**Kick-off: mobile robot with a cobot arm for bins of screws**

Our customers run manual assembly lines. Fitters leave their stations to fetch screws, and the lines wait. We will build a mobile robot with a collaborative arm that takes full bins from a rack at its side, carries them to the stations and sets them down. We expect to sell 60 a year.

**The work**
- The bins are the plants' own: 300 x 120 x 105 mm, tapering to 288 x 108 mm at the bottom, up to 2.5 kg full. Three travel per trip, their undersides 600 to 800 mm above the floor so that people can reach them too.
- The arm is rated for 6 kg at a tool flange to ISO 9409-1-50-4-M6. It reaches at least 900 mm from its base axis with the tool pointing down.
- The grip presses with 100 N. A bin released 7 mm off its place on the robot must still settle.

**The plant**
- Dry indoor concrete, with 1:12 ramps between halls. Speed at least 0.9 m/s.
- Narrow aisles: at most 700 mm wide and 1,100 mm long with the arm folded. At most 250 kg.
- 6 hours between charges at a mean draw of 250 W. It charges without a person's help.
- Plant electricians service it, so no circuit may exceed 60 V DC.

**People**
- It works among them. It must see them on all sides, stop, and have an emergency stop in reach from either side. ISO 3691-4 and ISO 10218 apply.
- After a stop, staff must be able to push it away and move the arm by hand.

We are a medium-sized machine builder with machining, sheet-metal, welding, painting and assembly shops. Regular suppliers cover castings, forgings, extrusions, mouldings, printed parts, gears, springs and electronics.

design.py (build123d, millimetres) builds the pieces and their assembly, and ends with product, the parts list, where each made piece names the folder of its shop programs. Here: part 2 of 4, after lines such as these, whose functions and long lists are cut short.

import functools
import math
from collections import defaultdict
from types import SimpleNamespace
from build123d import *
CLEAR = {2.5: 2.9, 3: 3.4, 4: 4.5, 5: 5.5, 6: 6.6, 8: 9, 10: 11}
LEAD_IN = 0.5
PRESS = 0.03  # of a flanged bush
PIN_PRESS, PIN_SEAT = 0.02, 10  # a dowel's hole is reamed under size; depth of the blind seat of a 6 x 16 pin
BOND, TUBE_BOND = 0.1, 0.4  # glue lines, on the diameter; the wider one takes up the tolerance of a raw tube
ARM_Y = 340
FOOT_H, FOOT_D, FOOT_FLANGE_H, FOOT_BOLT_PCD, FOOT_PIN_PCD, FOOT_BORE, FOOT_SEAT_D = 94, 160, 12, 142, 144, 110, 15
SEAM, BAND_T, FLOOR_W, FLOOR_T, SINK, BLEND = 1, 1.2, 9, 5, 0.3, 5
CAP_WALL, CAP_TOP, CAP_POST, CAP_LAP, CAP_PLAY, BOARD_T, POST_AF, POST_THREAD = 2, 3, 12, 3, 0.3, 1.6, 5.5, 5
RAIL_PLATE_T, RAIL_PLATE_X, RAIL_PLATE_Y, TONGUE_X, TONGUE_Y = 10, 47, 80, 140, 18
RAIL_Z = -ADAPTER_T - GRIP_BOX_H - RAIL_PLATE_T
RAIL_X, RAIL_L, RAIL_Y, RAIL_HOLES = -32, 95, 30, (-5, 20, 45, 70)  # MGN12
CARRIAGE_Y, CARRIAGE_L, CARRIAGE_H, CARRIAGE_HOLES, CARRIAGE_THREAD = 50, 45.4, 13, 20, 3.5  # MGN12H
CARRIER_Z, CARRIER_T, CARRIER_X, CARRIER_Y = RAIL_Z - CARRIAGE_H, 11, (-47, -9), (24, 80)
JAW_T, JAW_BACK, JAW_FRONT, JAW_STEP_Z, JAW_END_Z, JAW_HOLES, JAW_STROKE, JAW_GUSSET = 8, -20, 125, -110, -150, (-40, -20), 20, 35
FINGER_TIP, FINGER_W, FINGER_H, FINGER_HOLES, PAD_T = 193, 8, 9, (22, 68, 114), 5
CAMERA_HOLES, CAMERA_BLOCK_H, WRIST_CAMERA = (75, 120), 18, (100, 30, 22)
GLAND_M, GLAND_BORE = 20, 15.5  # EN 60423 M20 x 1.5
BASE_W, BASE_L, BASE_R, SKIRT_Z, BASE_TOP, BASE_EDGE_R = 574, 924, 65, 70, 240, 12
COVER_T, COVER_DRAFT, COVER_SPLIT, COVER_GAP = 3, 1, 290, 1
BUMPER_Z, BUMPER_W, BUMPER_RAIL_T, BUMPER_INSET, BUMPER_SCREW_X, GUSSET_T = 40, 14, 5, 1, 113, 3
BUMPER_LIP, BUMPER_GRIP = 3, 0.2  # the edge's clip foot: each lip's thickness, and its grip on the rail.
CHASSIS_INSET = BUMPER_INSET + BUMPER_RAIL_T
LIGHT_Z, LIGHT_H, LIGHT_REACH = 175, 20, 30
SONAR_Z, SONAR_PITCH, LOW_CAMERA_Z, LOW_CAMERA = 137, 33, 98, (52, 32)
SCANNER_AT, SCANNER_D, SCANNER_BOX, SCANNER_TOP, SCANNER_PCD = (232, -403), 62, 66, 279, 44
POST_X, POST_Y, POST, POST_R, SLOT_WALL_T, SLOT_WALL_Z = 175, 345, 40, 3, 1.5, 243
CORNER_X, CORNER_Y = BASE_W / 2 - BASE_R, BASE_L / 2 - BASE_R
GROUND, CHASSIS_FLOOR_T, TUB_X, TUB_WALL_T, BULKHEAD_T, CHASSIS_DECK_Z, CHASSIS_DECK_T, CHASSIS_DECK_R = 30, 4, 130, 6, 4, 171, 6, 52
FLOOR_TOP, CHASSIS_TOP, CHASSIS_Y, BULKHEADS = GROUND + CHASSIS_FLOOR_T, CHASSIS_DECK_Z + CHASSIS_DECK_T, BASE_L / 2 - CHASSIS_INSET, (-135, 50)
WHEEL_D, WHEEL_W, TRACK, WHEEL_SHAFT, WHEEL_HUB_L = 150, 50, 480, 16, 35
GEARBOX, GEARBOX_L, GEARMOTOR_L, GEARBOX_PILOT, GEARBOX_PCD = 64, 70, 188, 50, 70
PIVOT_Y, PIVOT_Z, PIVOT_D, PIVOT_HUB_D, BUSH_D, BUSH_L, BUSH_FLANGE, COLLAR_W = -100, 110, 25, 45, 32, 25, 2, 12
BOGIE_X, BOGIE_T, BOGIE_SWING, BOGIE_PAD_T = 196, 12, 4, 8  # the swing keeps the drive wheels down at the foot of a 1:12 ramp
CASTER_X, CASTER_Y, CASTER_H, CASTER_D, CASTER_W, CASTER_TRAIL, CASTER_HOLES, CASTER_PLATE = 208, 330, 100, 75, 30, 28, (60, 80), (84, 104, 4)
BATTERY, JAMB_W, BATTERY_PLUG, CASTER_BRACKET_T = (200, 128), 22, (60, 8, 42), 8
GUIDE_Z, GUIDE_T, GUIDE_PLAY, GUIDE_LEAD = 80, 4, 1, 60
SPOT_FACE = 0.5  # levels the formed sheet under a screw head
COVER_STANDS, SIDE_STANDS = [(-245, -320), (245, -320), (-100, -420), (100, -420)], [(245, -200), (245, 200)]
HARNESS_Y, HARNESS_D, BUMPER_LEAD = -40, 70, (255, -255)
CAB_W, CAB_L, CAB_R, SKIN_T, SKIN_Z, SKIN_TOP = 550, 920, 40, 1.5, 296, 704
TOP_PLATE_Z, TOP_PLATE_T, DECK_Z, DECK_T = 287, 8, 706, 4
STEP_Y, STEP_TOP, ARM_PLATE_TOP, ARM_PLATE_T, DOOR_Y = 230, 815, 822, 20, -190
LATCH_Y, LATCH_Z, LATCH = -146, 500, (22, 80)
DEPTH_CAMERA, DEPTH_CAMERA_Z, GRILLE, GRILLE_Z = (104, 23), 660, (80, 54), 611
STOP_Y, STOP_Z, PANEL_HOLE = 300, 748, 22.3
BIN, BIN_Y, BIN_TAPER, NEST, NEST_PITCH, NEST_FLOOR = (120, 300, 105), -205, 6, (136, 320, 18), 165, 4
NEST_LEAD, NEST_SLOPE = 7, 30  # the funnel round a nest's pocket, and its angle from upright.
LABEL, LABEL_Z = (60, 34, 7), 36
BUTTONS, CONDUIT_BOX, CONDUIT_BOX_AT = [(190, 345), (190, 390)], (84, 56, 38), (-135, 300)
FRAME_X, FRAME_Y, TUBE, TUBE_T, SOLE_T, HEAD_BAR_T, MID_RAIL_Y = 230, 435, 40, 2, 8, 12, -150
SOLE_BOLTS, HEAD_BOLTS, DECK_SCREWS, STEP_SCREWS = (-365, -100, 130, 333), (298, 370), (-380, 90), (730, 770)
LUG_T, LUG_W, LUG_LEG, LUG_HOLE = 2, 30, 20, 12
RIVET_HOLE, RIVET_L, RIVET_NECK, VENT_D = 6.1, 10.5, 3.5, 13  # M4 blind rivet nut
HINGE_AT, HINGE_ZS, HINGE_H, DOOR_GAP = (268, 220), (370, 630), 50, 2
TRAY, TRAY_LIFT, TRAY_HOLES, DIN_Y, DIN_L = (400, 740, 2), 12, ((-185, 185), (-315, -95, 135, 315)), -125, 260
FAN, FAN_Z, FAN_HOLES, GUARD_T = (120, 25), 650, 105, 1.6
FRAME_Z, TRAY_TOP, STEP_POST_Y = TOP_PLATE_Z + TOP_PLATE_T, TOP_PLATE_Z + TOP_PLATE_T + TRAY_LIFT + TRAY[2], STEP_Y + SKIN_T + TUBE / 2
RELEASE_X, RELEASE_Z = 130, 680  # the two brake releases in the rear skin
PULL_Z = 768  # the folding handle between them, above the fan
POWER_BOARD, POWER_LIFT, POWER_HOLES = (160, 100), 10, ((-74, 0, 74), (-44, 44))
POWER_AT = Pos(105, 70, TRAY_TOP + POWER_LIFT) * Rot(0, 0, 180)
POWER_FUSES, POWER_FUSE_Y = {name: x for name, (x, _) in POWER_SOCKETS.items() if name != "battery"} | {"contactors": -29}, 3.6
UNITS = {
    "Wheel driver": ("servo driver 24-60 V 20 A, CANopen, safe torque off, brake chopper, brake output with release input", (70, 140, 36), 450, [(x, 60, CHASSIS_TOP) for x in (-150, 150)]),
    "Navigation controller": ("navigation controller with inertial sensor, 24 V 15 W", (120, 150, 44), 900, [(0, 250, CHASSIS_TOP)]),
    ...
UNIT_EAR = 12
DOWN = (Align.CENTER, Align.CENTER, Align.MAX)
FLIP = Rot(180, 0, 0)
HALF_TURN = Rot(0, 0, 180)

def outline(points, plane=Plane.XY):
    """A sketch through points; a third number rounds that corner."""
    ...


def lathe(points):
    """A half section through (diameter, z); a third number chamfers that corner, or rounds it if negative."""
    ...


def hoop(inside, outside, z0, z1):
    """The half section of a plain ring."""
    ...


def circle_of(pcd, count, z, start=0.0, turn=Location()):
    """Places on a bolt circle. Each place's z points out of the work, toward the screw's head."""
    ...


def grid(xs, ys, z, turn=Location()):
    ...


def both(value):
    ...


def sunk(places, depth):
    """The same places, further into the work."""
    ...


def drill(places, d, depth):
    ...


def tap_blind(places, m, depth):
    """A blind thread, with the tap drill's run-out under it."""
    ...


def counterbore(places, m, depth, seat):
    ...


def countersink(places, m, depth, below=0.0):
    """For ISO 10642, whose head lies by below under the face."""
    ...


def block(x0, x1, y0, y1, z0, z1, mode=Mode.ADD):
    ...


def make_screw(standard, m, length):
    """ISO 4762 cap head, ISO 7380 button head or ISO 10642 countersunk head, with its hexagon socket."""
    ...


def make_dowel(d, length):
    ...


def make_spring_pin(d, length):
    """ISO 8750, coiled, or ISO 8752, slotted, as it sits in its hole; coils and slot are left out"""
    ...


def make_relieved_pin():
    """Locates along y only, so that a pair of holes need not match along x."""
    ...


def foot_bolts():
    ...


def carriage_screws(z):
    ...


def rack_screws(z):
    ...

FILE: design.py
def make_guide_carriage():
    y0, y1 = (CARRIAGE_Y + s for s in both(CARRIAGE_L / 2))
    with BuildPart() as carriage:
        block(RAIL_X - 13.5, RAIL_X + 13.5, y0, y1, CARRIER_Z, RAIL_Z - 3)
        block(RAIL_X - 6.05, RAIL_X + 6.05, y0, y1, RAIL_Z - 8.05, RAIL_Z, Mode.SUBTRACT)
        for x in both(6):
            block(RAIL_X + x - 0.95, RAIL_X + x + 0.95, y0, y1, RAIL_Z - 6.45, RAIL_Z - 4.55)
        drill(carriage_screws(CARRIER_Z), 3, CARRIAGE_THREAD)
    return carriage.part


def jaw_screws(y):
    return [Pos(x, y, CARRIER_Z - CARRIER_T / 2) * Rot(-90, 0, 0) for x in JAW_HOLES]


def make_jaw_carrier():
    under = CARRIER_Z - CARRIER_T
    with BuildPart() as carrier:
        block(*CARRIER_X, *CARRIER_Y, under, CARRIER_Z)
        fillet(carrier.edges().filter_by(Axis.Z).group_by(Axis.Y)[0], 3)
        drill(carriage_screws(under) + rack_screws(under), CLEAR[3], CARRIER_T)
        tap_blind(jaw_screws(CARRIER_Y[1]), 4, 9)
    return carrier.part


def finger_screws(y):
    return [Pos(x, y, JAW_END_Z + FINGER_H / 2 + 1) * Rot(-90, 0, 0) for x in FINGER_HOLES]


def make_jaw(side):
    """Its neck stands behind its carrier, which lies toward the finger's heel on the left (side 1) and toward its tip on the right (side -1)."""
    (x0, x1), top = sorted(side * x for x in CARRIER_X), CARRIER_Z + 2
    heel = [(x0, JAW_STEP_Z - 10, 10), (JAW_BACK, JAW_END_Z, 3)] if side > 0 else [(x0, JAW_END_Z, 3)]
    with BuildPart() as jaw:
        extrude(outline([(x0, top, 3), *heel, (JAW_FRONT, JAW_END_Z, 3), (JAW_FRONT, JAW_STEP_Z, 3), (x1 + JAW_GUSSET * (side > 0), JAW_STEP_Z, 10), (x1, top, 3)], Plane.XZ), JAW_T / 2, both=True)
        drill([Pos((side - 1) * p.position.X, 0, 0) * p for p in jaw_screws(JAW_T / 2)] + finger_screws(JAW_T / 2), CLEAR[4], JAW_T)
    return jaw.part


def make_finger():
    low, high, heel = JAW_END_Z - FINGER_H, JAW_END_Z + FINGER_H + 2, -CARRIER_X[1]
    with BuildPart() as finger:
        extrude(outline([(JAW_BACK, low, 2), (FINGER_TIP, low, 2), (FINGER_TIP, JAW_END_Z, 2), (JAW_FRONT, JAW_END_Z, 3), (JAW_FRONT, high, 3), (heel, high, 3), (heel, JAW_END_Z, 3), (JAW_BACK, JAW_END_Z, 2)], Plane.XZ), FINGER_W / 2, both=True)
        drill(finger_screws(FINGER_W / 2), 4, FINGER_W)
    return finger.part


def make_finger_pad():
    with BuildPart() as pad:
        block(JAW_BACK + 20, FINGER_TIP - 2, *both(PAD_T / 2), JAW_END_Z - FINGER_H, JAW_END_Z)
    return pad.part


def make_camera_block():
    with BuildPart() as spacer:
        block(CAMERA_HOLES[0] - 18, TONGUE_X - 2, *both(TONGUE_Y - 3), RAIL_Z - CAMERA_BLOCK_H, RAIL_Z)
        drill(grid(CAMERA_HOLES, [0], RAIL_Z), CLEAR[4], CAMERA_BLOCK_H)
    return spacer.part


def make_wrist_camera():
    (length, width, height), top = WRIST_CAMERA, RAIL_Z - CAMERA_BLOCK_H
    with BuildPart() as camera:
        block(CAMERA_HOLES[0] - 15, CAMERA_HOLES[0] - 15 + length, *both(width / 2), top - height, top)
        fillet(camera.edges().filter_by(Axis.Z), 8)
        drill(grid(CAMERA_HOLES, [0], top), 4, 9)
        drill(grid([CAMERA_HOLES[0] + k * 23 for k in range(4)], [0], top - height, FLIP), 12, 1)
    return camera.part


# ---------------------------------------------------------------- chassis
TO_X, TO_FRONT, TO_REAR = Rot(0, 90, 0), Rot(90, 0, 0), Rot(-90, 0, 0)  # turn z toward +x, -y and +y
SIDES = (Location(), HALF_TURN)


def unit_ears(size, z=0):
    """The screws of a bought unit: two on a narrow one, four on a wide one."""
    return grid(both(size[0] / 2 - 10) if size[0] > 80 else [0], both(size[1] / 2 + UNIT_EAR / 2), z)


def unit_holes(z):
    return [Pos(*at) * ear for _, size, _, stands in UNITS.values() for at in stands if at[2] == z for ear in unit_ears(size)]


def power_board_holes(z):
    return [POWER_AT * at for at in grid(*POWER_HOLES, z)]


def scanner_screws(z):
    return circle_of(SCANNER_PCD, 4, z, 180, FLIP)[:3]


def cover_stands(z, stands=(*COVER_STANDS, *SIDE_STANDS)):
    return [side * Pos(x, y, z) for side in SIDES for x, y in stands]


def make_chassis_floor():
    with BuildPart() as floor:
        block(*both(TUB_X), *both(CHASSIS_Y), GROUND, FLOOR_TOP)
    return floor.part


def make_chassis_wall():
    arch, top = GEARBOX / 2 + 10, WHEEL_D / 2 + GEARBOX / 2 + 14
    with BuildPart() as wall:
        extrude(outline([(-CHASSIS_Y, FLOOR_TOP), (-arch, FLOOR_TOP), (-arch, top, 12), (arch, top, 12), (arch, FLOOR_TOP), (CHASSIS_Y, FLOOR_TOP), (CHASSIS_Y, CHASSIS_DECK_Z), (-CHASSIS_Y, CHASSIS_DECK_Z)], Plane.YZ), TUB_WALL_T / 2, both=True)
        drill([Pos(TUB_WALL_T / 2, PIVOT_Y, PIVOT_Z) * TO_X], PIVOT_D + 0.05, TUB_WALL_T)
    return wall.part


def battery_plug_screws(y):
    return grid(both(BATTERY_PLUG[0] / 2 - 8), [y], 119, TO_FRONT)


def make_bulkhead():
    with BuildPart() as bulkhead:
        with BuildSketch(Plane.XZ):
            with Locations((0, (FLOOR_TOP + CHASSIS_DECK_Z) / 2)):
                Rectangle(2 * (TUB_X - TUB_WALL_T), CHASSIS_DECK_Z - FLOOR_TOP)
            with Locations((0, 142)):
                SlotOverall(190, 32, mode=Mode.SUBTRACT)
        extrude(amount=BULKHEAD_T / 2, both=True)
        drill(battery_plug_screws(-BULKHEAD_T / 2), CLEAR[4], BULKHEAD_T)
    return bulkhead.part


def bumper_screws(y):
    return grid(both(BUMPER_SCREW_X), [y], (BUMPER_Z + SKIRT_Z) / 2, TO_FRONT)


def sonar_holes(y):
    return grid((-SONAR_PITCH, 0, SONAR_PITCH), [y], SONAR_Z, TO_FRONT)


def low_camera_screws(y):
    return grid(both(LOW_CAMERA[0] / 2 + 9), [y], LOW_CAMERA_Z, TO_REAR)


def make_front_bulkhead():
    with BuildPart() as bulkhead:
        with BuildSketch(Plane.XZ.offset(CHASSIS_Y)):
            with Locations((0, (FLOOR_TOP + CHASSIS_DECK_Z) / 2)):
                Rectangle(2 * (TUB_X - TUB_WALL_T), CHASSIS_DECK_Z - FLOOR_TOP)
            with Locations((0, LOW_CAMERA_Z)):
                SlotOverall(*LOW_CAMERA, mode=Mode.SUBTRACT)
        extrude(amount=-TUB_WALL_T)
        drill(bumper_screws(-CHASSIS_Y), 6, TUB_WALL_T)
        drill(sonar_holes(-CHASSIS_Y), 16, TUB_WALL_T)
        drill(low_camera_screws(TUB_WALL_T - CHASSIS_Y), 4, TUB_WALL_T)
    return bulkhead.part


BATTERY_SCREWS = (85, 150)


def make_battery_jamb():
    with BuildPart() as jamb:
        block(*both(JAMB_W / 2), CHASSIS_Y - TUB_WALL_T, CHASSIS_Y, FLOOR_TOP, CHASSIS_DECK_Z)
        drill([Pos(0, CHASSIS_Y, z) * TO_REAR for z in ((BUMPER_Z + SKIRT_Z) / 2, *BATTERY_SCREWS)], 6, TUB_WALL_T)
    return jamb.part


def make_battery_guide():
    """Runs along a wall from jamb to bulkhead, and leads the pack on to its plug."""
    inside, wall, mouth = BATTERY[0] / 2 + GUIDE_PLAY, TUB_X - TUB_WALL_T, CHASSIS_Y - TUB_WALL_T
    with BuildPart() as guide:
        extrude(outline([(inside, BATTERY_PLUG_Y), (wall, BATTERY_PLUG_Y), (wall, mouth), (inside + 2, mouth), (inside, mouth - GUIDE_LEAD)]), GUIDE_T / 2, both=True)
    return guide.part


def make_chassis_deck():
    with BuildPart() as deck:
        with BuildSketch(Plane.XY.offset(CHASSIS_DECK_Z)):
            RectangleRounded(2 * (CORNER_X + CHASSIS_DECK_R), 2 * (CORNER_Y + CHASSIS_DECK_R), CHASSIS_DECK_R)
            with Locations((0, -285)):
                RectangleRounded(170, 276, 15, mode=Mode.SUBTRACT)  # the way to the front sensors
            with Locations((0, HARNESS_Y)):
                RectangleRounded(190, 140, 15, mode=Mode.SUBTRACT)  # over the motors
            with Locations([side * Pos(*BUMPER_LEAD) for side in SIDES]):
                Circle(10, mode=Mode.SUBTRACT)  # bumper leads
        extrude(amount=CHASSIS_DECK_T)
        drill(cover_stands(CHASSIS_TOP), 5, CHASSIS_DECK_T)
        drill(unit_holes(CHASSIS_TOP), 4, CHASSIS_DECK_T)
        drill([side * Pos(*SCANNER_AT) * at for side in SIDES for at in scanner_screws(CHASSIS_DECK_Z)], CLEAR[5], CHASSIS_DECK_T)
    return deck.part


SLOT_SCREW_Z = 265


def make_corner_post():
    with BuildPart() as post:
        with BuildSketch(Plane.XY.offset(CHASSIS_TOP)):
            RectangleRounded(POST, POST, POST_R)
        extrude(amount=TOP_PLATE_Z - CHASSIS_TOP)
        tap_blind([Pos(0, 0, TOP_PLATE_Z)], 10, 15)
        tap_blind([Pos(POST / 2, 0, SLOT_SCREW_Z) * TO_X], 4, 8)
    return post.part


def caster_screws(z):
    return grid(both(CASTER_HOLES[0] / 2), both(CASTER_HOLES[1] / 2), z, FLIP)


def make_caster_bracket():
    half, t, r = 68, CASTER_BRACKET_T, 12
    with BuildPart() as bracket:
        extrude(outline([(-half, CHASSIS_DECK_Z), (-half, CASTER_H, r + t), (half, CASTER_H, r + t), (half, CHASSIS_DECK_Z), (half - t, CHASSIS_DECK_Z), (half - t, CASTER_H + t, r), (t - half, CASTER_H + t, r), (t - half, CHASSIS_DECK_Z)], Plane.YZ), CASTER_PLATE[0] / 2 + 2, both=True)
        drill(caster_screws(CASTER_H), 8, t)
    return bracket.part


# ---------------------------------------------------------------- running gear
def gearbox_screws(z):
    return circle_of(GEARBOX_PCD, 4, z, 45)


def make_bogie_arm():
    """Its two upper corners meet the deck at the ends of the swing."""
    swing, front, rear, pad = math.radians(BOGIE_SWING), -CASTER_Y - CASTER_PLATE[1] / 2 + 8, 45, CASTER_H + BOGIE_PAD_T
    stop = lambda y: (y, PIVOT_Z + (CHASSIS_DECK_Z - PIVOT_Z - abs(y - PIVOT_Y) * math.sin(swing)) / math.cos(swing))
    with BuildPart() as arm:
        extrude(outline([(front, pad), (-250, pad, 30), (-120, 70, 30), (-rear, 34, 20), (rear, 34, 12), stop(rear), (0, 150, 20), (-300, 145, 20), stop(-CASTER_Y), (front, 130, 10)], Plane.YZ), BOGIE_T / 2, both=True)
        axle = Pos(0, 0, WHEEL_D / 2) * TO_X
        drill([axle * Pos(0, 0, BOGIE_T / 2)], GEARBOX_PILOT + 0.3, BOGIE_T)
        drill([axle * at for at in gearbox_screws(BOGIE_T / 2)], CLEAR[5], BOGIE_T)
        drill([Pos(BOGIE_T / 2, PIVOT_Y, PIVOT_Z) * TO_X], PIVOT_HUB_D + 0.3, BOGIE_T)
    return arm.part


def make_bogie_pad():
    with BuildPart() as pad:
        with BuildSketch(Plane.XY.offset(CASTER_H)):
            RectangleRounded(*CASTER_PLATE[:2], 6)
        extrude(amount=BOGIE_PAD_T)
        drill(caster_screws(CASTER_H), 8, BOGIE_PAD_T)
    return pad.part


HUB_START, HUB_END = TUB_X + COLLAR_W + BUSH_FLANGE + 0.3, BOGIE_X + BOGIE_T
SHAFT_END = HUB_END + BUSH_FLANGE + 0.3


def make_bogie_hub(stock=0):
    """stock is left in the bore until the hub is welded in."""
    bore, lead = BUSH_D - stock, LEAD_IN + stock / 2
    with BuildPart() as hub:
        revolve(lathe([(bore, HUB_START, lead), (PIVOT_HUB_D, HUB_START, 1), (PIVOT_HUB_D, HUB_END, 1), (bore, HUB_END, lead)]), Axis.Z)
    return hub.part


def make_bush():
    with BuildPart() as bush:
        revolve(lathe([(PIVOT_D + 0.06, -BUSH_L + BUSH_FLANGE), (BUSH_D + PRESS, -BUSH_L + BUSH_FLANGE, LEAD_IN), (BUSH_D + PRESS, 0), (39, 0), (39, BUSH_FLANGE), (PIVOT_D + 0.06, BUSH_FLANGE, LEAD_IN)]), Axis.Z)
    return bush.part


def make_cross_shaft():
    """Ground bar, h7."""
    with BuildPart() as shaft:
        revolve(lathe([(0, -SHAFT_END), (PIVOT_D, -SHAFT_END, 1), (PIVOT_D, SHAFT_END, 1), (0, SHAFT_END)]), Axis.Z)
        tap_blind([Pos(0, 0, SHAFT_END), Pos(0, 0, -SHAFT_END) * FLIP], 8, 16)
    return shaft.part


def make_collar():
    """Slit, with its clamp screw."""
    with BuildPart() as collar:
        revolve(lathe([(PIVOT_D, 0), (45, 0, LEAD_IN), (45, COLLAR_W, LEAD_IN), (PIVOT_D, COLLAR_W)]), Axis.Z)
        block(0, 25, -0.8, 0.8, 0, COLLAR_W, Mode.SUBTRACT)
        with Locations((17.5, 0, COLLAR_W / 2)):
            Cylinder(2.5, 6, rotation=(90, 0, 0))
    return collar.part


def make_gearmotor():
    """z = 0 at the mounting face; behind the planetary gear lie motor, brake and encoder."""
    with BuildPart() as case:
        with BuildSketch():
            RectangleRounded(GEARBOX, GEARBOX, 6)
        extrude(amount=-14)
        revolve(lathe([(0, -GEARBOX_L), (GEARBOX, -GEARBOX_L), (GEARBOX, 0), (GEARBOX_PILOT, 0), (GEARBOX_PILOT, 4), (0, 4)]), Axis.Z)
        with BuildSketch(Plane.XY.offset(-GEARBOX_L)):
            RectangleRounded(60, 60, 8)
        extrude(amount=GEARBOX_L - GEARMOTOR_L)
        drill([Pos(0, 0, 4)], 20.1, 24)
        drill(gearbox_screws(0), 5, 10)
    return case.part


WHEEL_SEAT = TRACK / 2 - WHEEL_W / 2 - BOGIE_X


def make_gearmotor_shaft():
    """With its key, DIN 6885 5 x 5."""
    end = WHEEL_SEAT + WHEEL_HUB_L - 0.5
    with BuildPart() as shaft:
        revolve(lathe([(0, -19.9), (20, -19.9), (20, WHEEL_SEAT), (WHEEL_SHAFT, WHEEL_SEAT), (WHEEL_SHAFT, end, LEAD_IN), (0, end)]), Axis.Z)
        block(5, WHEEL_SHAFT / 2 + 2, -2.5, 2.5, WHEEL_SEAT + 4, end - 4)
        drill([Pos(0, 0, end)], 5, 15)
    return shaft.part


def make_drive_wheel():
    with BuildPart() as wheel:
        revolve(lathe([(WHEEL_SHAFT + 0.03, 0, LEAD_IN), (WHEEL_D, 0, -6), (WHEEL_D, WHEEL_W, -6), (115, WHEEL_W), (110, 20), (44, 20), (40, WHEEL_HUB_L), (WHEEL_SHAFT + 0.03, WHEEL_HUB_L)]), Axis.Z)
        block(0, WHEEL_SHAFT / 2 + 2.3, -2.52, 2.52, 0, WHEEL_HUB_L, Mode.SUBTRACT)
    return wheel.part


def make_caster_plate():
    with BuildPart() as plate:
        with BuildSketch(Plane.XY.offset(CASTER_H)):
            RectangleRounded(*CASTER_PLATE[:2], 8)
        extrude(amount=-CASTER_PLATE[2])
        revolve(lathe([(0, CASTER_H - 18), (14, CASTER_H - 18), (14, CASTER_H - 10), (64, CASTER_H - 10), (64, CASTER_H - 1), (0, CASTER_H - 1)]), Axis.Z)
        drill(caster_screws(CASTER_H - CASTER_PLATE[2]), CLEAR[8], CASTER_PLATE[2])
    return plate.part


def make_caster_fork():
    top, axle, half = CASTER_H - 10.05, CASTER_D / 2, CASTER_W / 2 + 0.3
    with BuildPart() as fork:
        revolve(hoop(14.1, 62, top - 9, top), Axis.Z)
        for x in (half, -half - 3):
            extrude(outline([(-22, top - 1), (-22, top - 14, 5), (CASTER_TRAIL - 10, axle - 12, 8), (CASTER_TRAIL + 15, axle - 12, 8), (22, top - 1)], Plane.YZ.offset(x)), 3, dir=(1, 0, 0))
        with Locations(Pos(0, CASTER_TRAIL, axle) * TO_X):
            Cylinder(5, 2 * half + 12)
    return fork.part


def make_caster_wheel():
    with BuildPart() as wheel:
        revolve(lathe([(10.1, -CASTER_W / 2), (CASTER_D, -CASTER_W / 2, -6), (CASTER_D, CASTER_W / 2, -6), (10.1, CASTER_W / 2)]), Axis.Z)
    return wheel.part


# ---------------------------------------------------------------- base: supply and sensors
HATCH_X, HATCH_TOP, HATCH_T, CHARGER_Z, CHARGER = 122, 167, 5, 97, (130, 44, 6)
HANDLE_Z, HANDLE, HANDLE_ROD, HANDLE_LIFT, CARRY_STRAP = 160, (120, 34), 6, 5.5, (25, 240)
BATTERY_PLUG_Y = BULKHEADS[1] + BULKHEAD_T / 2


def charger_screws(y):
    return grid(both(CHARGER[0] / 2 - 8), [y], CHARGER_Z, TO_REAR)


HANDLE_AT = Pos(0, CHASSIS_Y + HATCH_T, HANDLE_Z) * TO_REAR
CARRY_STRAP_AT = Pos(0, (BATTERY_PLUG_Y + CHASSIS_Y) / 2, FLOOR_TOP + BATTERY[1])


def handle_screws(z):
    return grid(both(25), [13], z)


def carry_strap_screws(z):
    return grid([0], both(CARRY_STRAP[1] / 2 - 12), z)


def battery_screw_holes():
    return [HANDLE_AT * at for at in handle_screws(0)] + [CARRY_STRAP_AT * at for at in carry_strap_screws(0)]


def make_handle_plate():
    """The fixed half of a folding handle."""
    with BuildPart() as plate:
        block(-40, 40, -5, 20, 0, 2)
        block(-40, 40, -5, 5, 0, 2 * HANDLE_LIFT - 1)
        drill([Pos(40, 0, HANDLE_LIFT) * TO_X], HANDLE_ROD + 0.1, 80)
        drill(handle_screws(2), CLEAR[5], 2)
    return plate.part


def make_handle_bail():
    with BuildSketch(Plane.XY.offset(HANDLE_LIFT)) as loop:
        with Locations((0, HANDLE[1] / 2)):
            RectangleRounded(*HANDLE, 8)
    with BuildPart() as bail:
        with BuildSketch(Plane.YZ):
            with Locations((0, HANDLE_LIFT)):
                Circle(HANDLE_ROD / 2)
        sweep(path=loop.sketch.wire())
    return bail.part


def make_carry_strap():
    """Lies low under the deck, and rises in the hand."""
    end = CARRY_STRAP[1] / 2
    under = [(-end, 0), (25 - end, 0), (45 - end, 4), (end - 45, 4), (end - 25, 0), (end, 0)]
    with BuildPart() as strap:
        extrude(outline([*under, *[(y, z + 2) for y, z in under[::-1]]], Plane.YZ), CARRY_STRAP[0] / 2, both=True)
        drill(carry_strap_screws(2), CLEAR[5], 2)
    return strap.part


def make_battery():
    """With the rear bumper off, the pack is drawn out of its plug by the handle."""
    with BuildPart() as pack:
        block(*both(BATTERY[0] / 2), BATTERY_PLUG_Y + BATTERY_PLUG[1], CHASSIS_Y, FLOOR_TOP, FLOOR_TOP + BATTERY[1])
        fillet(pack.edges().filter_by(Axis.Y), 4)
        block(*both(HATCH_X), CHASSIS_Y, CHASSIS_Y + HATCH_T, SKIRT_Z + 2, HATCH_TOP)
        drill([Pos(x, CHASSIS_Y + HATCH_T, z) * TO_REAR for x in both(BUMPER_SCREW_X) for z in BATTERY_SCREWS], CLEAR[6], HATCH_T)
        drill(charger_screws(CHASSIS_Y + HATCH_T), 4, 10)
        drill(battery_screw_holes(), 5, 10)
        drill([Pos(84, CHASSIS_Y + HATCH_T, 140) * TO_REAR], 16, 12)
    return pack.part


def make_battery_plug():
    width, depth, height = BATTERY_PLUG
    with BuildPart() as plug:
        block(*both(width / 2), BATTERY_PLUG_Y, BATTERY_PLUG_Y + depth, 113, 113 + height)
        fillet(plug.edges().filter_by(Axis.Y), 3)
        drill(battery_plug_screws(BATTERY_PLUG_Y), 4, depth - 1)
    return plug.part


def make_charging_block():
    with BuildPart() as holder:
        with BuildSketch():
            RectangleRounded(*CHARGER[:2], 6)
        extrude(amount=CHARGER[2])
        for at in grid(both(CHARGER[0] / 2 - 8), [0], CHARGER[2]):
            counterbore([at], 4, CHARGER[2], 2.5)
    return holder.part


def make_pad(width, length, height, radius):
    """A plain bought block with rounded corners."""
    with BuildPart() as pad:
        with BuildSketch():
            RectangleRounded(width, length, radius)
        extrude(amount=height)
    return pad.part


def make_fitting(m, length, head_d, head_h, crown):
    """A button, sensor or knob with a threaded barrel under its head."""
    with BuildPart() as fitting:
        revolve(lathe([(0, -length), (m, -length, LEAD_IN), *[(m, 0), (head_d, 0)] * (head_d > m), (head_d, head_h, -crown), (0, head_h)]), Axis.Z)
    return fitting.part


def make_unit(size):
    """A bought electrical unit: a box on a foot plate with ears, with cooling ribs on top if it is large."""
    width, length, height = size
    with BuildPart() as unit:
        block(*both(width / 2), *both(length / 2 + UNIT_EAR), 0, 2)
        block(*both(width / 2), *both(length / 2), 0, height)
        if width * length > 5000:
            with Locations((0, 0, height)), GridLocations((width - 10) / 8, 1, 8, 1):
                Box((width - 10) / 16, length, 8, mode=Mode.SUBTRACT)
        drill(unit_ears(size, 2), CLEAR[4], 2)
    return unit.part


def make_power_board():
    with BuildPart() as board:
        with BuildSketch():
            Rectangle(*POWER_BOARD)
        extrude(amount=BOARD_T)
        drill(grid(*POWER_HOLES, BOARD_T), 4.3, BOARD_T)
        drill(grid(POWER_FUSES.values(), [POWER_FUSE_Y], BOARD_T), 2.4, BOARD_T)  # pegs of the fuse holders
    return board.part


def make_scanner():
    with BuildPart() as scanner:
        with BuildSketch(Plane.XY.offset(CHASSIS_TOP)):
            RectangleRounded(SCANNER_BOX, SCANNER_BOX, 20)
        extrude(amount=BASE_TOP - COVER_T - 4 - CHASSIS_TOP)
        revolve(lathe([(0, CHASSIS_TOP + 1), (SCANNER_D, CHASSIS_TOP + 1), (SCANNER_D, BASE_TOP + 14), (SCANNER_D - 8, BASE_TOP + 14), (SCANNER_D - 1, SCANNER_TOP - 5), (SCANNER_D, SCANNER_TOP - 5), (SCANNER_D, SCANNER_TOP, 1), (0, SCANNER_TOP)]), Axis.Z)
        drill(scanner_screws(CHASSIS_TOP), 5, 9)
    return scanner.part


def make_low_camera():
    inside = CHASSIS_Y - TUB_WALL_T
    with BuildPart() as camera:
        with BuildSketch(Plane.XZ.offset(inside - 22)):
            with Locations((0, LOW_CAMERA_Z)):
                SlotOverall(LOW_CAMERA[0] - 1, LOW_CAMERA[1] - 1)
        extrude(amount=22 + TUB_WALL_T + 1.5)
        block(*both(LOW_CAMERA[0] / 2 + 15), -inside, 2 - inside, LOW_CAMERA_Z - 8, LOW_CAMERA_Z + 8)
        drill(low_camera_screws(2 - inside), CLEAR[4], 2)
        drill(grid(both(11), [-CHASSIS_Y - 1.5], LOW_CAMERA_Z, TO_FRONT), 13, 1)
    return camera.part


# ---------------------------------------------------------------- base: covers and bumpers
@functools.cache
def hood(inset, under=0):
    """The shape that all four covers are cut from, inset from its outside; it runs on by under below the skirt."""
    grow = under * math.tan(math.radians(COVER_DRAFT)) - inset
    with BuildPart() as body:
        for z, less in ((SKIRT_Z - under, 0), (BASE_TOP - inset, (BASE_TOP - inset - SKIRT_Z + under) * math.tan(math.radians(COVER_DRAFT)))):
            with BuildSketch(Plane.XY.offset(z)):
                RectangleRounded(BASE_W + 2 * (grow - less), BASE_L + 2 * (grow - less), BASE_R + grow - less)
        loft(ruled=True)
        fillet(body.edges().group_by(Axis.Z)[-1], BASE_EDGE_R - inset)
    return body.part


def corner_frame(side):
    """At the centre of a front corner's radius: z points out along the diagonal, y up."""
    return Plane((side * CORNER_X, -CORNER_Y, LIGHT_Z), x_dir=(1, side, 0), z_dir=(side, -1, 0))


def light_slot(side, more=0.0, height=LIGHT_H):
    with BuildSketch(corner_frame(side)) as slot:
        SlotOverall((BASE_R + LIGHT_REACH) * math.sqrt(2) + 2 * more, height + 2 * more)
    return slot.sketch


def slot_opening():
    with BuildSketch(Plane.XY.offset(BASE_TOP)) as opening:
        RectangleRounded(2 * (POST_X + POST / 2 + 3), 2 * (POST_Y + POST / 2 + 3), 6)
    return opening.sketch


@functools.cache
def end_cover_blank():
    """As formed and trimmed."""
    with BuildPart() as cover:
        add(hood(0))
        add(hood(COVER_T, 1), mode=Mode.SUBTRACT)
        split(bisect_by=Plane.XZ.offset(COVER_SPLIT), keep=Keep.TOP)
        extrude(slot_opening(), -BASE_EDGE_R, mode=Mode.SUBTRACT)
        drill([Pos(*SCANNER_AT, BASE_TOP)], SCANNER_D + 4, COVER_T + 2)
        drill([Pos(x, y, BASE_TOP) for x, y in COVER_STANDS], 6.6, COVER_T)
        drill([Pos(x, y, BASE_TOP) for x, y in COVER_STANDS], 10, SPOT_FACE)
        for side in both(1):
            extrude(light_slot(side), BASE_R + 1, mode=Mode.SUBTRACT)
    return cover.part


def make_front_cover():
    with BuildPart() as cover:
        add(end_cover_blank())
        drill(sonar_holes(-BASE_L / 2), 17, 8)
        with BuildSketch(Plane.XZ.offset(BASE_L / 2)):
            with Locations((0, LOW_CAMERA_Z)):
                SlotOverall(*LOW_CAMERA)
        extrude(amount=-8, mode=Mode.SUBTRACT)
    return cover.part


def hatch_opening():
    return outline([(-HATCH_X - 2, SKIRT_Z - 12, 6), (HATCH_X + 2, SKIRT_Z - 12, 6), (HATCH_X + 2, HATCH_TOP + 3, 5), (-HATCH_X - 2, HATCH_TOP + 3, 5)], Plane.XZ.offset(BASE_L / 2))


def make_rear_cover():
    """Drawn as the front cover is, and turned round."""
    with BuildPart() as cover:
        add(end_cover_blank())
        extrude(hatch_opening(), 8, dir=(0, 1, 0), mode=Mode.SUBTRACT)
    return cover.part


def make_side_cover():
    with BuildPart() as cover:
        add(hood(0))
        add(hood(COVER_T, 1), mode=Mode.SUBTRACT)
        block(POST_X + POST / 2 + 3, BASE_W, *both(COVER_SPLIT - COVER_GAP), 0, BASE_TOP + 1, Mode.INTERSECT)
        drill([Pos(x, y, BASE_TOP) for x, y in SIDE_STANDS], 6.6, COVER_T)
    return cover.part


def make_corner_lens():
    """Fills its slot from inside, and is bonded by the flange round it."""
    with BuildPart() as flange:
        extrude(light_slot(1, 4), BASE_R + 1)
        add(hood(COVER_T + BOND / 2, 1), mode=Mode.INTERSECT)
    with BuildPart() as lens:
        extrude(light_slot(1, -0.2), BASE_R + 1)
        add(hood(-0.5), mode=Mode.INTERSECT)
        add(flange.part)
        add(hood(COVER_T + 1.6, 1), mode=Mode.SUBTRACT)
    return lens.part


def make_light_strip():
    with BuildPart() as strip:
        extrude(light_slot(1, 0, 10), BASE_R + 1)
        add(hood(COVER_T + 1.6, 1), mode=Mode.INTERSECT)
        add(hood(COVER_T + 3.6, 1), mode=Mode.SUBTRACT)
    return strip.part


def u_band(x, y, end, radius, t, z):
    """In plan, a strip of thickness t round the front of a box that is 2 x wide and reaches to -y; its legs stop at end."""
    return outline([(-x, end), (-x, -y, radius), (x, -y, radius), (x, end), (x - t, end), (x - t, t - y, radius - t), (t - x, t - y, radius - t), (t - x, end)], Plane.XY.offset(z))


def make_bumper_rail():
    with BuildPart() as rail:
        extrude(u_band(BASE_W / 2 - BUMPER_INSET, BASE_L / 2 - BUMPER_INSET, -COVER_SPLIT, BASE_R - BUMPER_INSET, BUMPER_RAIL_T, BUMPER_Z - 1 + BUMPER_LIP), SKIRT_Z - BUMPER_Z - 2 * BUMPER_LIP, dir=(0, 0, 1))
        countersink(bumper_screws(BUMPER_INSET - BASE_L / 2), 6, BUMPER_RAIL_T, SINK)
    return rail.part


def make_bumper_gusset():
    """Props a corner of the rail against the chassis wall."""
    x, y = BASE_W / 2 - CHASSIS_INSET, CHASSIS_Y
    with BuildPart() as gusset:
        extrude(outline([(TUB_X + 0.5, -y), (x, -y, BASE_R - CHASSIS_INSET), (x, -CORNER_Y + 12), (x - 14, -CORNER_Y + 12, 3), (x - 40, -CORNER_Y - 12, 20), (TUB_X + 0.5, -CORNER_Y - 12, 3)]), GUSSET_T / 2, both=True)
    return gusset.part


def make_bumper_edge():
    """One sealed length. The lips of its foot clip over the rail's edges, and it covers the rail's screws."""
    grow, lip = BUMPER_W - BUMPER_INSET, BUMPER_LIP + BUMPER_GRIP
    with BuildPart() as edge:
        with BuildSketch(Plane.XY.offset(BUMPER_Z - 1)):
            RectangleRounded(BASE_W + 2 * grow, BASE_L + 2 * grow, BASE_R + grow)
        extrude(amount=SKIRT_Z - BUMPER_Z)
        fillet(edge.edges().filter_by(Plane.XY), 10)
        for inset, z, height in ((BUMPER_INSET, BUMPER_Z - 1 + lip, SKIRT_Z - BUMPER_Z - 2 * lip), (CHASSIS_INSET - 0.5, 0, SKIRT_Z)):
            with BuildSketch(Plane.XY.offset(z)):
                RectangleRounded(BASE_W - 2 * inset, BASE_L - 2 * inset, BASE_R - inset)
            extrude(amount=height, mode=Mode.SUBTRACT)
        split(bisect_by=Plane.XZ.offset(COVER_SPLIT), keep=Keep.TOP)
    return edge.part


def slot_wall_screws():
    return grid(both(POST_Y), [-POST_X - POST / 2 - SLOT_WALL_T], SLOT_SCREW_Z, TO_FRONT)


def make_slot_wall():
    """Each half wraps the two posts of one side, and pulls out sideways over the covers."""
    out = POST / 2 + SLOT_WALL_T
    with BuildPart() as wall:
        extrude(u_band(POST_Y + out, POST_X + out, -0.5, POST_R + SLOT_WALL_T, SLOT_WALL_T, SLOT_WALL_Z), TOP_PLATE_Z - SLOT_WALL_Z - 0.5, dir=(0, 0, 1))
        drill(slot_wall_screws(), CLEAR[4], SLOT_WALL_T)
    return wall.part


# ---------------------------------------------------------------- cabinet: frame and electrics
INSIDE_X, INSIDE_Y = CAB_W / 2 - SKIN_T, CAB_L / 2 - SKIN_T


def lug_places(side_y, end_x, z):
    """Four brackets inside a skin that is drawn at the front; each one's x points away from the skin."""
    return [Pos(INSIDE_X, side_y, z) * HALF_TURN, Pos(-INSIDE_X, side_y, z), *(Pos(x, -INSIDE_Y, z) * Rot(0, 0, 90) for x in both(end_x))]


SKIN_FEET = [lug_places(-300, 150, FRAME_Z), [HALF_TURN * at for at in lug_places(-290, 150, FRAME_Z)]]
SKIN_LUGS = [lug_places(-230, 90, DECK_Z), [HALF_TURN * at for at in lug_places(-350, 90, ARM_PLATE_TOP - ARM_PLATE_T)]]


def lug_holes(lugs, z):
    return [at * Pos(LUG_HOLE, 0, z) for at in lugs]


def post_bolts(z):
    return grid(both(POST_X), both(POST_Y), z)

def make_top_plate():
    with BuildPart() as plate:
        with BuildSketch(Plane.XY.offset(TOP_PLATE_Z)):
            RectangleRounded(CAB_W - 3, CAB_L - 3, CAB_R - 1.5)
        extrude(amount=TOP_PLATE_T)
        drill([Pos(0, HARNESS_Y, FRAME_Z)], HARNESS_D, TOP_PLATE_T)
        drill(post_bolts(FRAME_Z), CLEAR[10], TOP_PLATE_T)
        drill(grid(both(FRAME_X), SOLE_BOLTS, FRAME_Z), 8, TOP_PLATE_T)
        drill(grid(*TRAY_HOLES, FRAME_Z), 5, TOP_PLATE_T)
        drill(lug_holes(SKIN_FEET[0] + SKIN_FEET[1], 0), 4, TOP_PLATE_T)
    return plate.part


def make_sole_bar():
    with BuildPart() as bar:
        block(*both(TUBE / 2), *both(FRAME_Y), FRAME_Z, FRAME_Z + SOLE_T)
        drill(grid([0], SOLE_BOLTS, FRAME_Z + SOLE_T), CLEAR[8], SOLE_T)
    return bar.part


def make_head_bar():
    top = ARM_PLATE_TOP - ARM_PLATE_T
    with BuildPart() as bar:
        block(*both(TUBE / 2), STEP_POST_Y - TUBE / 2, FRAME_Y, top - HEAD_BAR_T, top)
        drill(grid([0], HEAD_BOLTS, top), 8, HEAD_BAR_T)
        drill([Pos(0, STEP_POST_Y, top)], 14, HEAD_BAR_T)  # the antenna's lead
    return bar.part


def make_frame_tube(length, holes=()):
    """Square tube along z, with a vent in its +y face; holes are places of rivet nuts."""
    with BuildPart() as tube:
        with BuildSketch():
            RectangleRounded(TUBE, TUBE, 2 * TUBE_T)
            RectangleRounded(TUBE - 2 * TUBE_T, TUBE - 2 * TUBE_T, TUBE_T, mode=Mode.SUBTRACT)
        extrude(amount=length)
        drill([Pos(0, TUBE / 2, length - 100) * TO_REAR], VENT_D, TUBE_T)
        if holes:
            drill(list(holes), RIVET_HOLE, TUBE_T)
    return tube.part


POST_Z, POST_TOP, SIDE_RAIL_L = FRAME_Z + SOLE_T, ARM_PLATE_TOP - ARM_PLATE_T - HEAD_BAR_T, FRAME_Y + STEP_Y + SKIN_T


def make_front_post():
    return make_frame_tube(DECK_Z - TUBE - POST_Z)


def step_post_holes():
    return [Pos(0, -TUBE / 2, z - POST_Z) * TO_FRONT for z in (*STEP_SCREWS, *(z + dz for z in HINGE_ZS for dz in both(15)))]


def make_step_post():
    return make_frame_tube(POST_TOP - POST_Z, step_post_holes())


def make_rear_post():
    return make_frame_tube(POST_TOP - POST_Z)


def make_side_rail():
    return make_frame_tube(SIDE_RAIL_L, [Pos(0, -TUBE / 2, FRAME_Y + y) * TO_FRONT for y in DECK_SCREWS])


def make_cross_rail():
    return make_frame_tube(2 * FRAME_X - TUBE)


def camera_screws(y):
    return grid(both(22.5), [y], DEPTH_CAMERA_Z - 4, TO_REAR)


def speaker_screws(y):
    return grid(both(30), [y], GRILLE_Z, TO_REAR)


def make_sensor_plate():
    with BuildPart() as plate:
        block(-50, 50, -FRAME_Y + 4, -FRAME_Y + 7, GRILLE_Z - 32, DECK_Z - TUBE)
        drill(camera_screws(7 - FRAME_Y) + speaker_screws(7 - FRAME_Y), CLEAR[4], 3)
        drill([Pos(0, 7 - FRAME_Y, z) * TO_REAR for z in (GRILLE_Z, DEPTH_CAMERA_Z - 8)], 14, 3)
    return plate.part


PULL_AT = Pos(0, CAB_L / 2, PULL_Z) * TO_REAR


def make_handle_block():
    """Takes the pull handle's load past the rear skin to the frame."""
    with BuildPart() as holder:
        block(*both(40), FRAME_Y, INSIDE_Y, PULL_Z - 23, PULL_Z - 3)
        tap_blind([PULL_AT * at for at in handle_screws(-SKIN_T)], 5, 12)
    return holder.part


def make_depth_camera():
    with BuildPart() as camera:
        with BuildSketch(Plane.XZ.offset(FRAME_Y + 0.5)):
            with Locations((0, DEPTH_CAMERA_Z)):
                SlotOverall(DEPTH_CAMERA[0] - 1, DEPTH_CAMERA[1] - 1)
        extrude(amount=CAB_L / 2 - FRAME_Y)
        block(-35, 35, -FRAME_Y - 1, 4 - FRAME_Y, DEPTH_CAMERA_Z - 11, DECK_Z - TUBE - 3)
        drill(camera_screws(4 - FRAME_Y), 4, 8)
        drill(grid((-34, -12, 12, 34), [-CAB_L / 2 - 0.5], DEPTH_CAMERA_Z, TO_FRONT), 11, 0.6)
    return camera.part


def make_speaker():
    with BuildPart() as speaker:
        block(-36, 36, 4 - FRAME_Y, -FRAME_Y - 18, GRILLE_Z - 25, GRILLE_Z + 25)
        with Locations(Pos(0, -FRAME_Y - 18, GRILLE_Z) * TO_FRONT):
            Cone(8, 22, 8, align=DOWN, mode=Mode.SUBTRACT)
        drill(speaker_screws(4 - FRAME_Y), 4, 8)
    return speaker.part


def din_screws(z):
    return grid(both(DIN_L / 2 - 10), [DIN_Y], z)


def tray_nuts():
    return unit_holes(TRAY_TOP) + din_screws(TRAY_TOP) + power_board_holes(-POWER_LIFT)


def make_electrical_plate():
    with BuildPart() as plate:
        with BuildSketch(Plane.XY.offset(TRAY_TOP)):
            RectangleRounded(*TRAY[:2], 8)
        extrude(amount=-TRAY[2])
        drill([Pos(0, HARNESS_Y, TRAY_TOP)], HARNESS_D, TRAY[2])
        drill(grid(*TRAY_HOLES, TRAY_TOP), CLEAR[5], TRAY[2])
        drill(tray_nuts(), RIVET_HOLE, TRAY[2])
    return plate.part


def make_grommet(hole, t):
    barb, lip = hole + (2 if hole < 20 else 7), hole + 7
    with BuildPart() as grommet:
        revolve(lathe([(hole - 5, -t - 2), (hole, -t - 2), (barb, -t), (hole, -t), (hole, 0), (lip, 0), (lip, 2), (hole - 5, 2, -1)]), Axis.Z)
    return grommet.part


def make_din_rail():
    """EN 60715, 35 x 7.5."""
    half = [(13.5, 0), (13.5, 6.5), (17.5, 6.5), (17.5, 7.5), (12.5, 7.5), (12.5, 1)]
    with BuildPart() as rail:
        extrude(outline([*half, *[(-y, z) for y, z in half[::-1]]], Plane.YZ), DIN_L / 2, both=True)
        drill(grid(both(DIN_L / 2 - 10), [0], 1), CLEAR[4], 1)
    return rail.part


def make_din_module(width, height):
    with BuildPart() as module:
        extrude(outline([(-45, 4), (45, 4), (45, 0.7 * height), (25, 0.7 * height), (25, height), (-25, height), (-25, 0.7 * height), (-45, 0.7 * height)], Plane.YZ), width / 2, both=True)
        block(*both(width), *both(17.5), 6.5, 7.5, Mode.SUBTRACT)
        block(*both(width), *both(16.8), 0, 7, Mode.SUBTRACT)
    return module.part


def fan_screws(y):
    return [Pos(x, y, FAN_Z + z) * TO_FRONT for x in both(FAN_HOLES / 2) for z in both(FAN_HOLES / 2)]


def make_fan():
    size, depth = FAN
    with BuildPart() as fan:
        with BuildSketch(Plane.XZ.offset(INSIDE_Y)):
            with Locations((0, FAN_Z)):
                RectangleRounded(size, size, 6)
                Circle(size / 2 - 3, mode=Mode.SUBTRACT)
                Circle(21)
                with PolarLocations(39, 7):
                    Rectangle(40, 12, rotation=12)
        extrude(amount=-depth)
        drill(fan_screws(-INSIDE_Y), 4, depth)
    return fan.part


def make_fan_guard():
    with BuildPart() as guard:
        with BuildSketch(Plane.XY):
            for radius in range(57, 8, -8):
                Circle(radius)
                Circle(radius - 2, mode=Mode.SUBTRACT)
            for angle in both(45):
                SlotCenterToCenter(FAN_HOLES * math.sqrt(2), 9, rotation=angle)
        extrude(amount=GUARD_T)
        drill(grid(both(FAN_HOLES / 2), both(FAN_HOLES / 2), GUARD_T), CLEAR[4], GUARD_T)
    return guard.part


# ---------------------------------------------------------------- cabinet: skins, doors and decks
def make_front_skin():
    with BuildPart() as skin:
        extrude(u_band(CAB_W / 2, CAB_L / 2, DOOR_Y, CAB_R, SKIN_T, SKIN_Z), SKIN_TOP - SKIN_Z, dir=(0, 0, 1))
        with BuildSketch(Plane.XZ.offset(CAB_L / 2)):
            with Locations((0, DEPTH_CAMERA_Z)):
                SlotOverall(*DEPTH_CAMERA)
            with Locations((0, GRILLE_Z)):
                RectangleRounded(*GRILLE, 3)
        extrude(amount=-SKIN_T, mode=Mode.SUBTRACT)
    return skin.part


def stop_holes():
    return [Rot(0, 0, a) * Pos(CAB_W / 2, y, STOP_Z) * TO_X for a, y in ((0, -STOP_Y), (180, STOP_Y))]


def release_holes():
    return grid(both(RELEASE_X), [-CAB_L / 2], RELEASE_Z, TO_FRONT)


def make_rear_skin():
    """Drawn as the front skin is, and turned round."""
    with BuildPart() as skin:
        extrude(u_band(CAB_W / 2, CAB_L / 2, -STEP_Y, CAB_R, SKIN_T, SKIN_Z), STEP_TOP - SKIN_Z, dir=(0, 0, 1))
        drill(stop_holes() + release_holes(), PANEL_HOLE, SKIN_T)
        drill([HALF_TURN * PULL_AT * at for at in handle_screws(0)], CLEAR[5], SKIN_T)
        with BuildSketch(Plane.XZ.offset(CAB_L / 2)):  # air out and in
            for z, length in ((FAN_Z, 92), (SKIN_Z + 110, 220)):
                with Locations((0, z)), GridLocations(1, 11, 1, 9):
                    SlotOverall(length, 6)
        extrude(amount=-SKIN_T, mode=Mode.SUBTRACT)
        drill(fan_screws(-CAB_L / 2), CLEAR[4], SKIN_T)
    return skin.part


def make_grille():
    with BuildPart() as grille:
        with BuildSketch(Plane.XZ.offset(INSIDE_Y)):
            with Locations((0, GRILLE_Z)):
                RectangleRounded(GRILLE[0] + 24, GRILLE[1] + 16, 3)
                with GridLocations(1, 7, 1, 7):
                    SlotOverall(GRILLE[0] - 10, 2.5, mode=Mode.SUBTRACT)
        extrude(amount=-SKIN_T)
    return grille.part


def make_skin_bracket(hole):
    """Spot-welded to a skin at x = 0."""
    with BuildPart() as bracket:
        extrude(outline([(0, 0, 2 * LUG_T), (LUG_LEG, 0), (LUG_LEG, LUG_T), (LUG_T, LUG_T, LUG_T), (LUG_T, LUG_LEG), (0, LUG_LEG)], Plane.XZ), LUG_W / 2, both=True)
        drill([Pos(LUG_HOLE, 0, LUG_T)], hole, LUG_T)
    return bracket.part


def step_screws(y):
    return [Pos(x, y, z) * TO_FRONT for x in both(FRAME_X) for z in STEP_SCREWS]


def make_step_panel():
    with BuildPart() as panel:
        block(*both(INSIDE_X - 0.6), STEP_Y, STEP_Y + SKIN_T, DECK_Z + 0.6, STEP_TOP)
        drill(step_screws(STEP_Y), CLEAR[4], SKIN_T)
    return panel.part


DOOR_END = HINGE_AT[1] + 7


def make_door():
    """Drawn for the +x side, with z = 0 at its middle; the other side's is turned over. Its flanges shut against the frame."""
    x, half, t, lip = CAB_W / 2, (SKIN_TOP - SKIN_Z) / 2, SKIN_T, FRAME_X + TUBE / 2
    with BuildPart() as door:
        extrude(outline([(lip, -half), (x, -half, 2 * t), (x, half, 2 * t), (lip, half), (lip, half - t), (x - t, half - t, t), (x - t, t - half, t), (lip, t - half)], Plane.XZ.offset(-DOOR_Y - DOOR_GAP)), DOOR_END - 30 - DOOR_Y - DOOR_GAP, dir=(0, 1, 0))
        block(x - t, x, DOOR_END - 31, DOOR_END, *both(half - 2 * t))
        drill([Pos(x, LATCH_Y, 0) * TO_X], 19.3, t)
    return door.part


def make_hinge_leaf():
    """The frame's half of a concealed hinge, with its pin."""
    (x, y), face = HINGE_AT, STEP_Y + SKIN_T
    with BuildPart() as leaf:
        block(FRAME_X - 10, FRAME_X + TUBE / 2 - 4, face - 3, face, *both(HINGE_H / 2))
        block(FRAME_X + 10, FRAME_X + TUBE / 2 - 4, y - 3, face, -10, 10)
        block(FRAME_X + 10, x, y - 3, y + 3, -10, 10)
        with Locations((x, y, 0)):
            Cylinder(5, 20)
            Cylinder(2.5, HINGE_H - 4)
        drill([Pos(FRAME_X, face - 3, z) * TO_FRONT for z in both(15)], CLEAR[4], 3)
    return leaf.part


def make_hinge_wing():
    x, y = HINGE_AT
    with BuildPart() as wing:
        block(INSIDE_X - 3, INSIDE_X, y - 35, y, *both(HINGE_H / 2))
        with Locations((x, y, 0)):
            Cylinder(5, HINGE_H)
        block(x - 8, x + 8, y - 8, y + 8, -10.1, 10.1, Mode.SUBTRACT)
        drill([Pos(x, y, HINGE_H / 2 - 1.9)], 5.1, HINGE_H - 3.8)
    return wing.part


LATCH_DEPTH = 16


def make_latch_body():
    """z = 0 on the door's face, x upright."""
    with BuildPart() as body:
        with BuildSketch():
            RectangleRounded(LATCH[1], LATCH[0], 6)
        extrude(amount=3)
        Cylinder(9.5, LATCH_DEPTH, align=DOWN)
        drill([Pos(0, 0, 3)], 10.1, LATCH_DEPTH + 3)
    return body.part


def make_latch_handle():
    with BuildPart() as handle:
        with BuildSketch(Plane.XY.offset(3.05)):
            RectangleRounded(LATCH[1] - 8, LATCH[0] - 8, 5)
        extrude(amount=7)
        revolve(lathe([(0, -LATCH_DEPTH - 0.05), (10, -LATCH_DEPTH - 0.05), (10, 4), (0, 4)]), Axis.Z)
        with Locations((0, 0, -LATCH_DEPTH)):
            Box(7, 7, 2.8, align=DOWN)
        drill([Pos(0, 0, -LATCH_DEPTH - 2.8) * FLIP], 4, 10)
    return handle.part


def make_latch_cam():
    """Cranked, so that its tip lies behind the front skin's edge; its ramps draw the door in."""
    low, tip, reach = -LATCH_DEPTH - 0.05, -SKIN_T, DOOR_Y - LATCH_Y - 10
    with BuildPart() as cam:
        extrude(outline([(10, low), (-20, low), (-32, tip), (reach, tip), (reach, tip - 3), (-33, tip - 3), (-21, low - 3), (10, low - 3)], Plane.YZ), 9, both=True)
        block(-3.55, 3.55, -3.55, 3.55, low - 3, low, Mode.SUBTRACT)
        for side in both(1):
            extrude(outline([(4 * side, tip), (9 * side, tip), (9 * side, tip - 2)], Plane.XZ.offset(33)), 40, dir=(0, -1, 0), mode=Mode.SUBTRACT)
    return cam.part


def make_ring_nut(m):
    with BuildPart() as nut:
        with BuildSketch():
            RegularPolygon(m / 2 + 3, 6, major_radius=False)
            Circle(m / 2, mode=Mode.SUBTRACT)
        extrude(amount=5)
    return nut.part


def make_stop_button():
    with BuildPart() as button:
        revolve(lathe([(0, -42), (22, -42, LEAD_IN), (22, 0), (30, 0), (30, 6), (22, 6), (22, 10), (40, 10), (40, 20, -6), (0, 20)]), Axis.Z)
    return button.part


def deck_screws():
    return grid(both(FRAME_X), DECK_SCREWS, DECK_Z + DECK_T) + lug_holes(SKIN_LUGS[0], DECK_T)


def nest_places(z):
    return grid((-NEST_PITCH, 0, NEST_PITCH), [BIN_Y], z)


def nest_screws(z):
    return grid([0], both(110), z)


def make_deck():
    x, top = CAB_W / 2, DECK_Z + DECK_T
    with BuildPart() as deck:
        extrude(outline([(-x, -CAB_L / 2, CAB_R), (x, -CAB_L / 2, CAB_R), (x, STEP_Y - 0.5, 2), (-x, STEP_Y - 0.5, 2)], Plane.XY.offset(DECK_Z)), DECK_T)
        countersink(deck_screws(), 4, DECK_T)
        drill([nest * at for nest in nest_places(top) for at in nest_screws(0)], 4, DECK_T)
        drill(nest_places(top), 12, DECK_T)
    return deck.part


NEST_POCKET = (BIN[0] - 2 * BIN_TAPER + 2, BIN[1] - 2 * BIN_TAPER + 2)
NEST_FUNNEL_H = NEST_LEAD / math.tan(math.radians(NEST_SLOPE))


def make_bin_nest():
    with BuildPart() as nest:
        with BuildSketch():
            RectangleRounded(*NEST[:2], 10)
        extrude(amount=NEST[2])
        with BuildSketch(Plane.XY.offset(NEST_FLOOR)):
            RectangleRounded(*NEST_POCKET, 9)
        extrude(amount=NEST[2], mode=Mode.SUBTRACT)
        with BuildSketch(Plane.XY.offset(NEST[2] - NEST_FUNNEL_H)):
            RectangleRounded(*NEST_POCKET, 9)
        extrude(amount=NEST_FUNNEL_H, taper=-NEST_SLOPE, mode=Mode.SUBTRACT)
        countersink(nest_screws(NEST_FLOOR), 4, NEST_FLOOR, 0.2)
        drill([Pos(0, 0, NEST_FLOOR)], 12.5, NEST_FLOOR)
    return nest.part


def make_bin():
    width, length, height = BIN
    with BuildPart() as tub:
        for inset, mode in ((0, Mode.ADD), (2, Mode.SUBTRACT)):
            for z, less in ((inset, BIN_TAPER), (height, 2.5)):
                with BuildSketch(Plane.XY.offset(z)):
                    RectangleRounded(width - 2 * (less + inset), length - 2 * (less + inset), 10 - inset)
            loft(ruled=True, mode=mode)
        with BuildSketch(Plane.XY.offset(height)):
            RectangleRounded(width, length, 12)
            RectangleRounded(width - 8, length - 8, 8.5, mode=Mode.SUBTRACT)
        extrude(amount=-12)
        wide, tall, front = LABEL[0] / 2, LABEL[1] / 2, -length / 2 - LABEL[2]  # the label's pocket, open at the top
        block(-wide - 3, wide + 3, front - 1.8, BIN_TAPER + 0.5 - length / 2, LABEL_Z - tall - 3, LABEL_Z + tall)
        block(-wide - 0.3, wide + 0.3, front - 0.3, -length / 2, LABEL_Z - tall, LABEL_Z + tall, Mode.SUBTRACT)
        block(2 - wide, wide - 2, front - 2, front, LABEL_Z - tall + 2, LABEL_Z + tall, Mode.SUBTRACT)
    return tub.part


def arm_plate_outline():
    x, y = INSIDE_X - 0.5, INSIDE_Y - 0.5
    return outline([(-x, STEP_Y + SKIN_T, 2), (x, STEP_Y + SKIN_T, 2), (x, y, CAB_R - 2), (-x, y, CAB_R - 2)], Plane.XY.offset(ARM_PLATE_TOP - ARM_PLATE_T))


def arm_plate_bolts(z):
    return grid(both(FRAME_X), HEAD_BOLTS, z)


ANTENNA_AT, ARM_HOLE_D = (-FRAME_X, STEP_POST_Y), 60


def make_arm_plate():
    top, foot = ARM_PLATE_TOP, Pos(0, ARM_Y, ARM_PLATE_TOP)
    with BuildPart() as plate:
        extrude(arm_plate_outline(), ARM_PLATE_T)
        drill([foot], ARM_HOLE_D, ARM_PLATE_T)
        drill([foot * at for at in sunk(foot_bolts(), FOOT_FLANGE_H)], 8, ARM_PLATE_T)
        drill([foot * at for at in circle_of(FOOT_PIN_PCD, 2, 0)], 6 - PIN_PRESS, PIN_SEAT)
        counterbore(arm_plate_bolts(top), 8, ARM_PLATE_T, 8.5)
        counterbore(lug_holes(SKIN_LUGS[1], ARM_PLATE_T), 4, ARM_PLATE_T, 9)
        drill([Pos(*at, top) for at in (*BUTTONS, ANTENNA_AT)], 16, ARM_PLATE_T)
        drill([Pos(*CONDUIT_BOX_AT, top)], GLAND_M, ARM_PLATE_T)
    return plate.part


def make_antenna_base():
    with BuildPart() as base:
        revolve(lathe([(6, -14), (16, -14, LEAD_IN), (16, 0), (54, 0), (54, 22, -3), (6, 22)]), Axis.Z)
    return base.part


def make_antenna_dome():
    with BuildPart() as dome:
        revolve(lathe([(0, 0), (46, 0), (46, 4), (22, 22, -10), (0, 22)]), Axis.Z)
    return dome.part


def make_conduit_box():
    width, length, height = CONDUIT_BOX
    with BuildPart() as box:
        block(*both(width / 2), *both(length / 2), 0, height)
        fillet(box.edges().filter_by(Axis.Z) + box.edges().group_by(Axis.Z)[-1], 8)
        Cylinder(GLAND_M / 2, 14, align=DOWN)
        block(*both(width / 2 - 6), *both(length / 2 - 3), 3, height - 6, Mode.SUBTRACT)
        drill([Pos(0, 0, 3)], GLAND_BORE, 17)
        drill([Pos(0, length / 2, height / 2) * TO_REAR], GLAND_BORE, 3)
    return box.part


# ---------------------------------------------------------------- bill of materials and order of assembly
ALU, CAST_ALU, SHEET_ALU, STEEL, SHEET, SHAFT_STEEL = "aluminium 6061-T6", "aluminium A356", "aluminium 5052-H32", "mild steel S235", "steel DC01", "steel C45"
HARD_ALU = "aluminium 7075-T6"  # bears the heads of class 12.9 screws
WHITE, GREY, DARK, BLACK, SILVER, ANODISED = "#e6eaea paint", "#b4b7b7 paint", "#4a4c50 paint", "#16171a paint", "aluminium", "black anodised aluminium"
pieces, shapes, places, bodies = {}, {}, defaultdict(list), defaultdict(list)
joins, joints, couples, drives, stops, cables, wheels = [], [], [], [], [], [], []


def made(name, make, material, finish, *sizes, folder=None, **more):
    if name not in pieces:
        pieces[name] = {"folder": folder or name.lower().replace(" ", "_"), "material": material, "finish": finish, **more}
        shapes[name] = make(*sizes)
    return name


def bought(name, sold_as, make, *sizes, **more):
    if name not in pieces:
        pieces[name] = {"bought": sold_as, **more}
        shapes[name] = make(*sizes)
    return name


def screw(m, length, standard="ISO4762", lock="thread lock"):
    kind = {"ISO4762": "Cap", "ISO7380": "Button", "ISO10642": "Countersunk"}[standard]
    return bought(f"{kind} screw M{m}x{length}, {lock}", f"{standard} M{m}x{length}", make_screw, standard, m, length, **({} if kind == "Cap" else {"finish": "zinc steel"}))


def dowel(d, length):
    return bought(f"Dowel {d}x{length}", f"ISO2338 {d}x{length}", make_dowel, d, length)


def spring_pins(steps, d, length, holes, body, into, kind="coiled spring pin ISO 8750"):
    """Each is driven in until its end lies on its place."""
    pin = bought(f"Spring pin {d}x{length}", f"{kind} {d} x {length}", make_spring_pin, d, length, material="spring steel")
    for at in holes:
        fit(steps, pin, at * Pos(0, 0, -length), body, way(at), length + 2, into, "press")


def relieved_pin():
    return bought("Relieved pin 6x16", "relieved locating pin 6 m6 x 16, hardened", make_relieved_pin, material="steel")
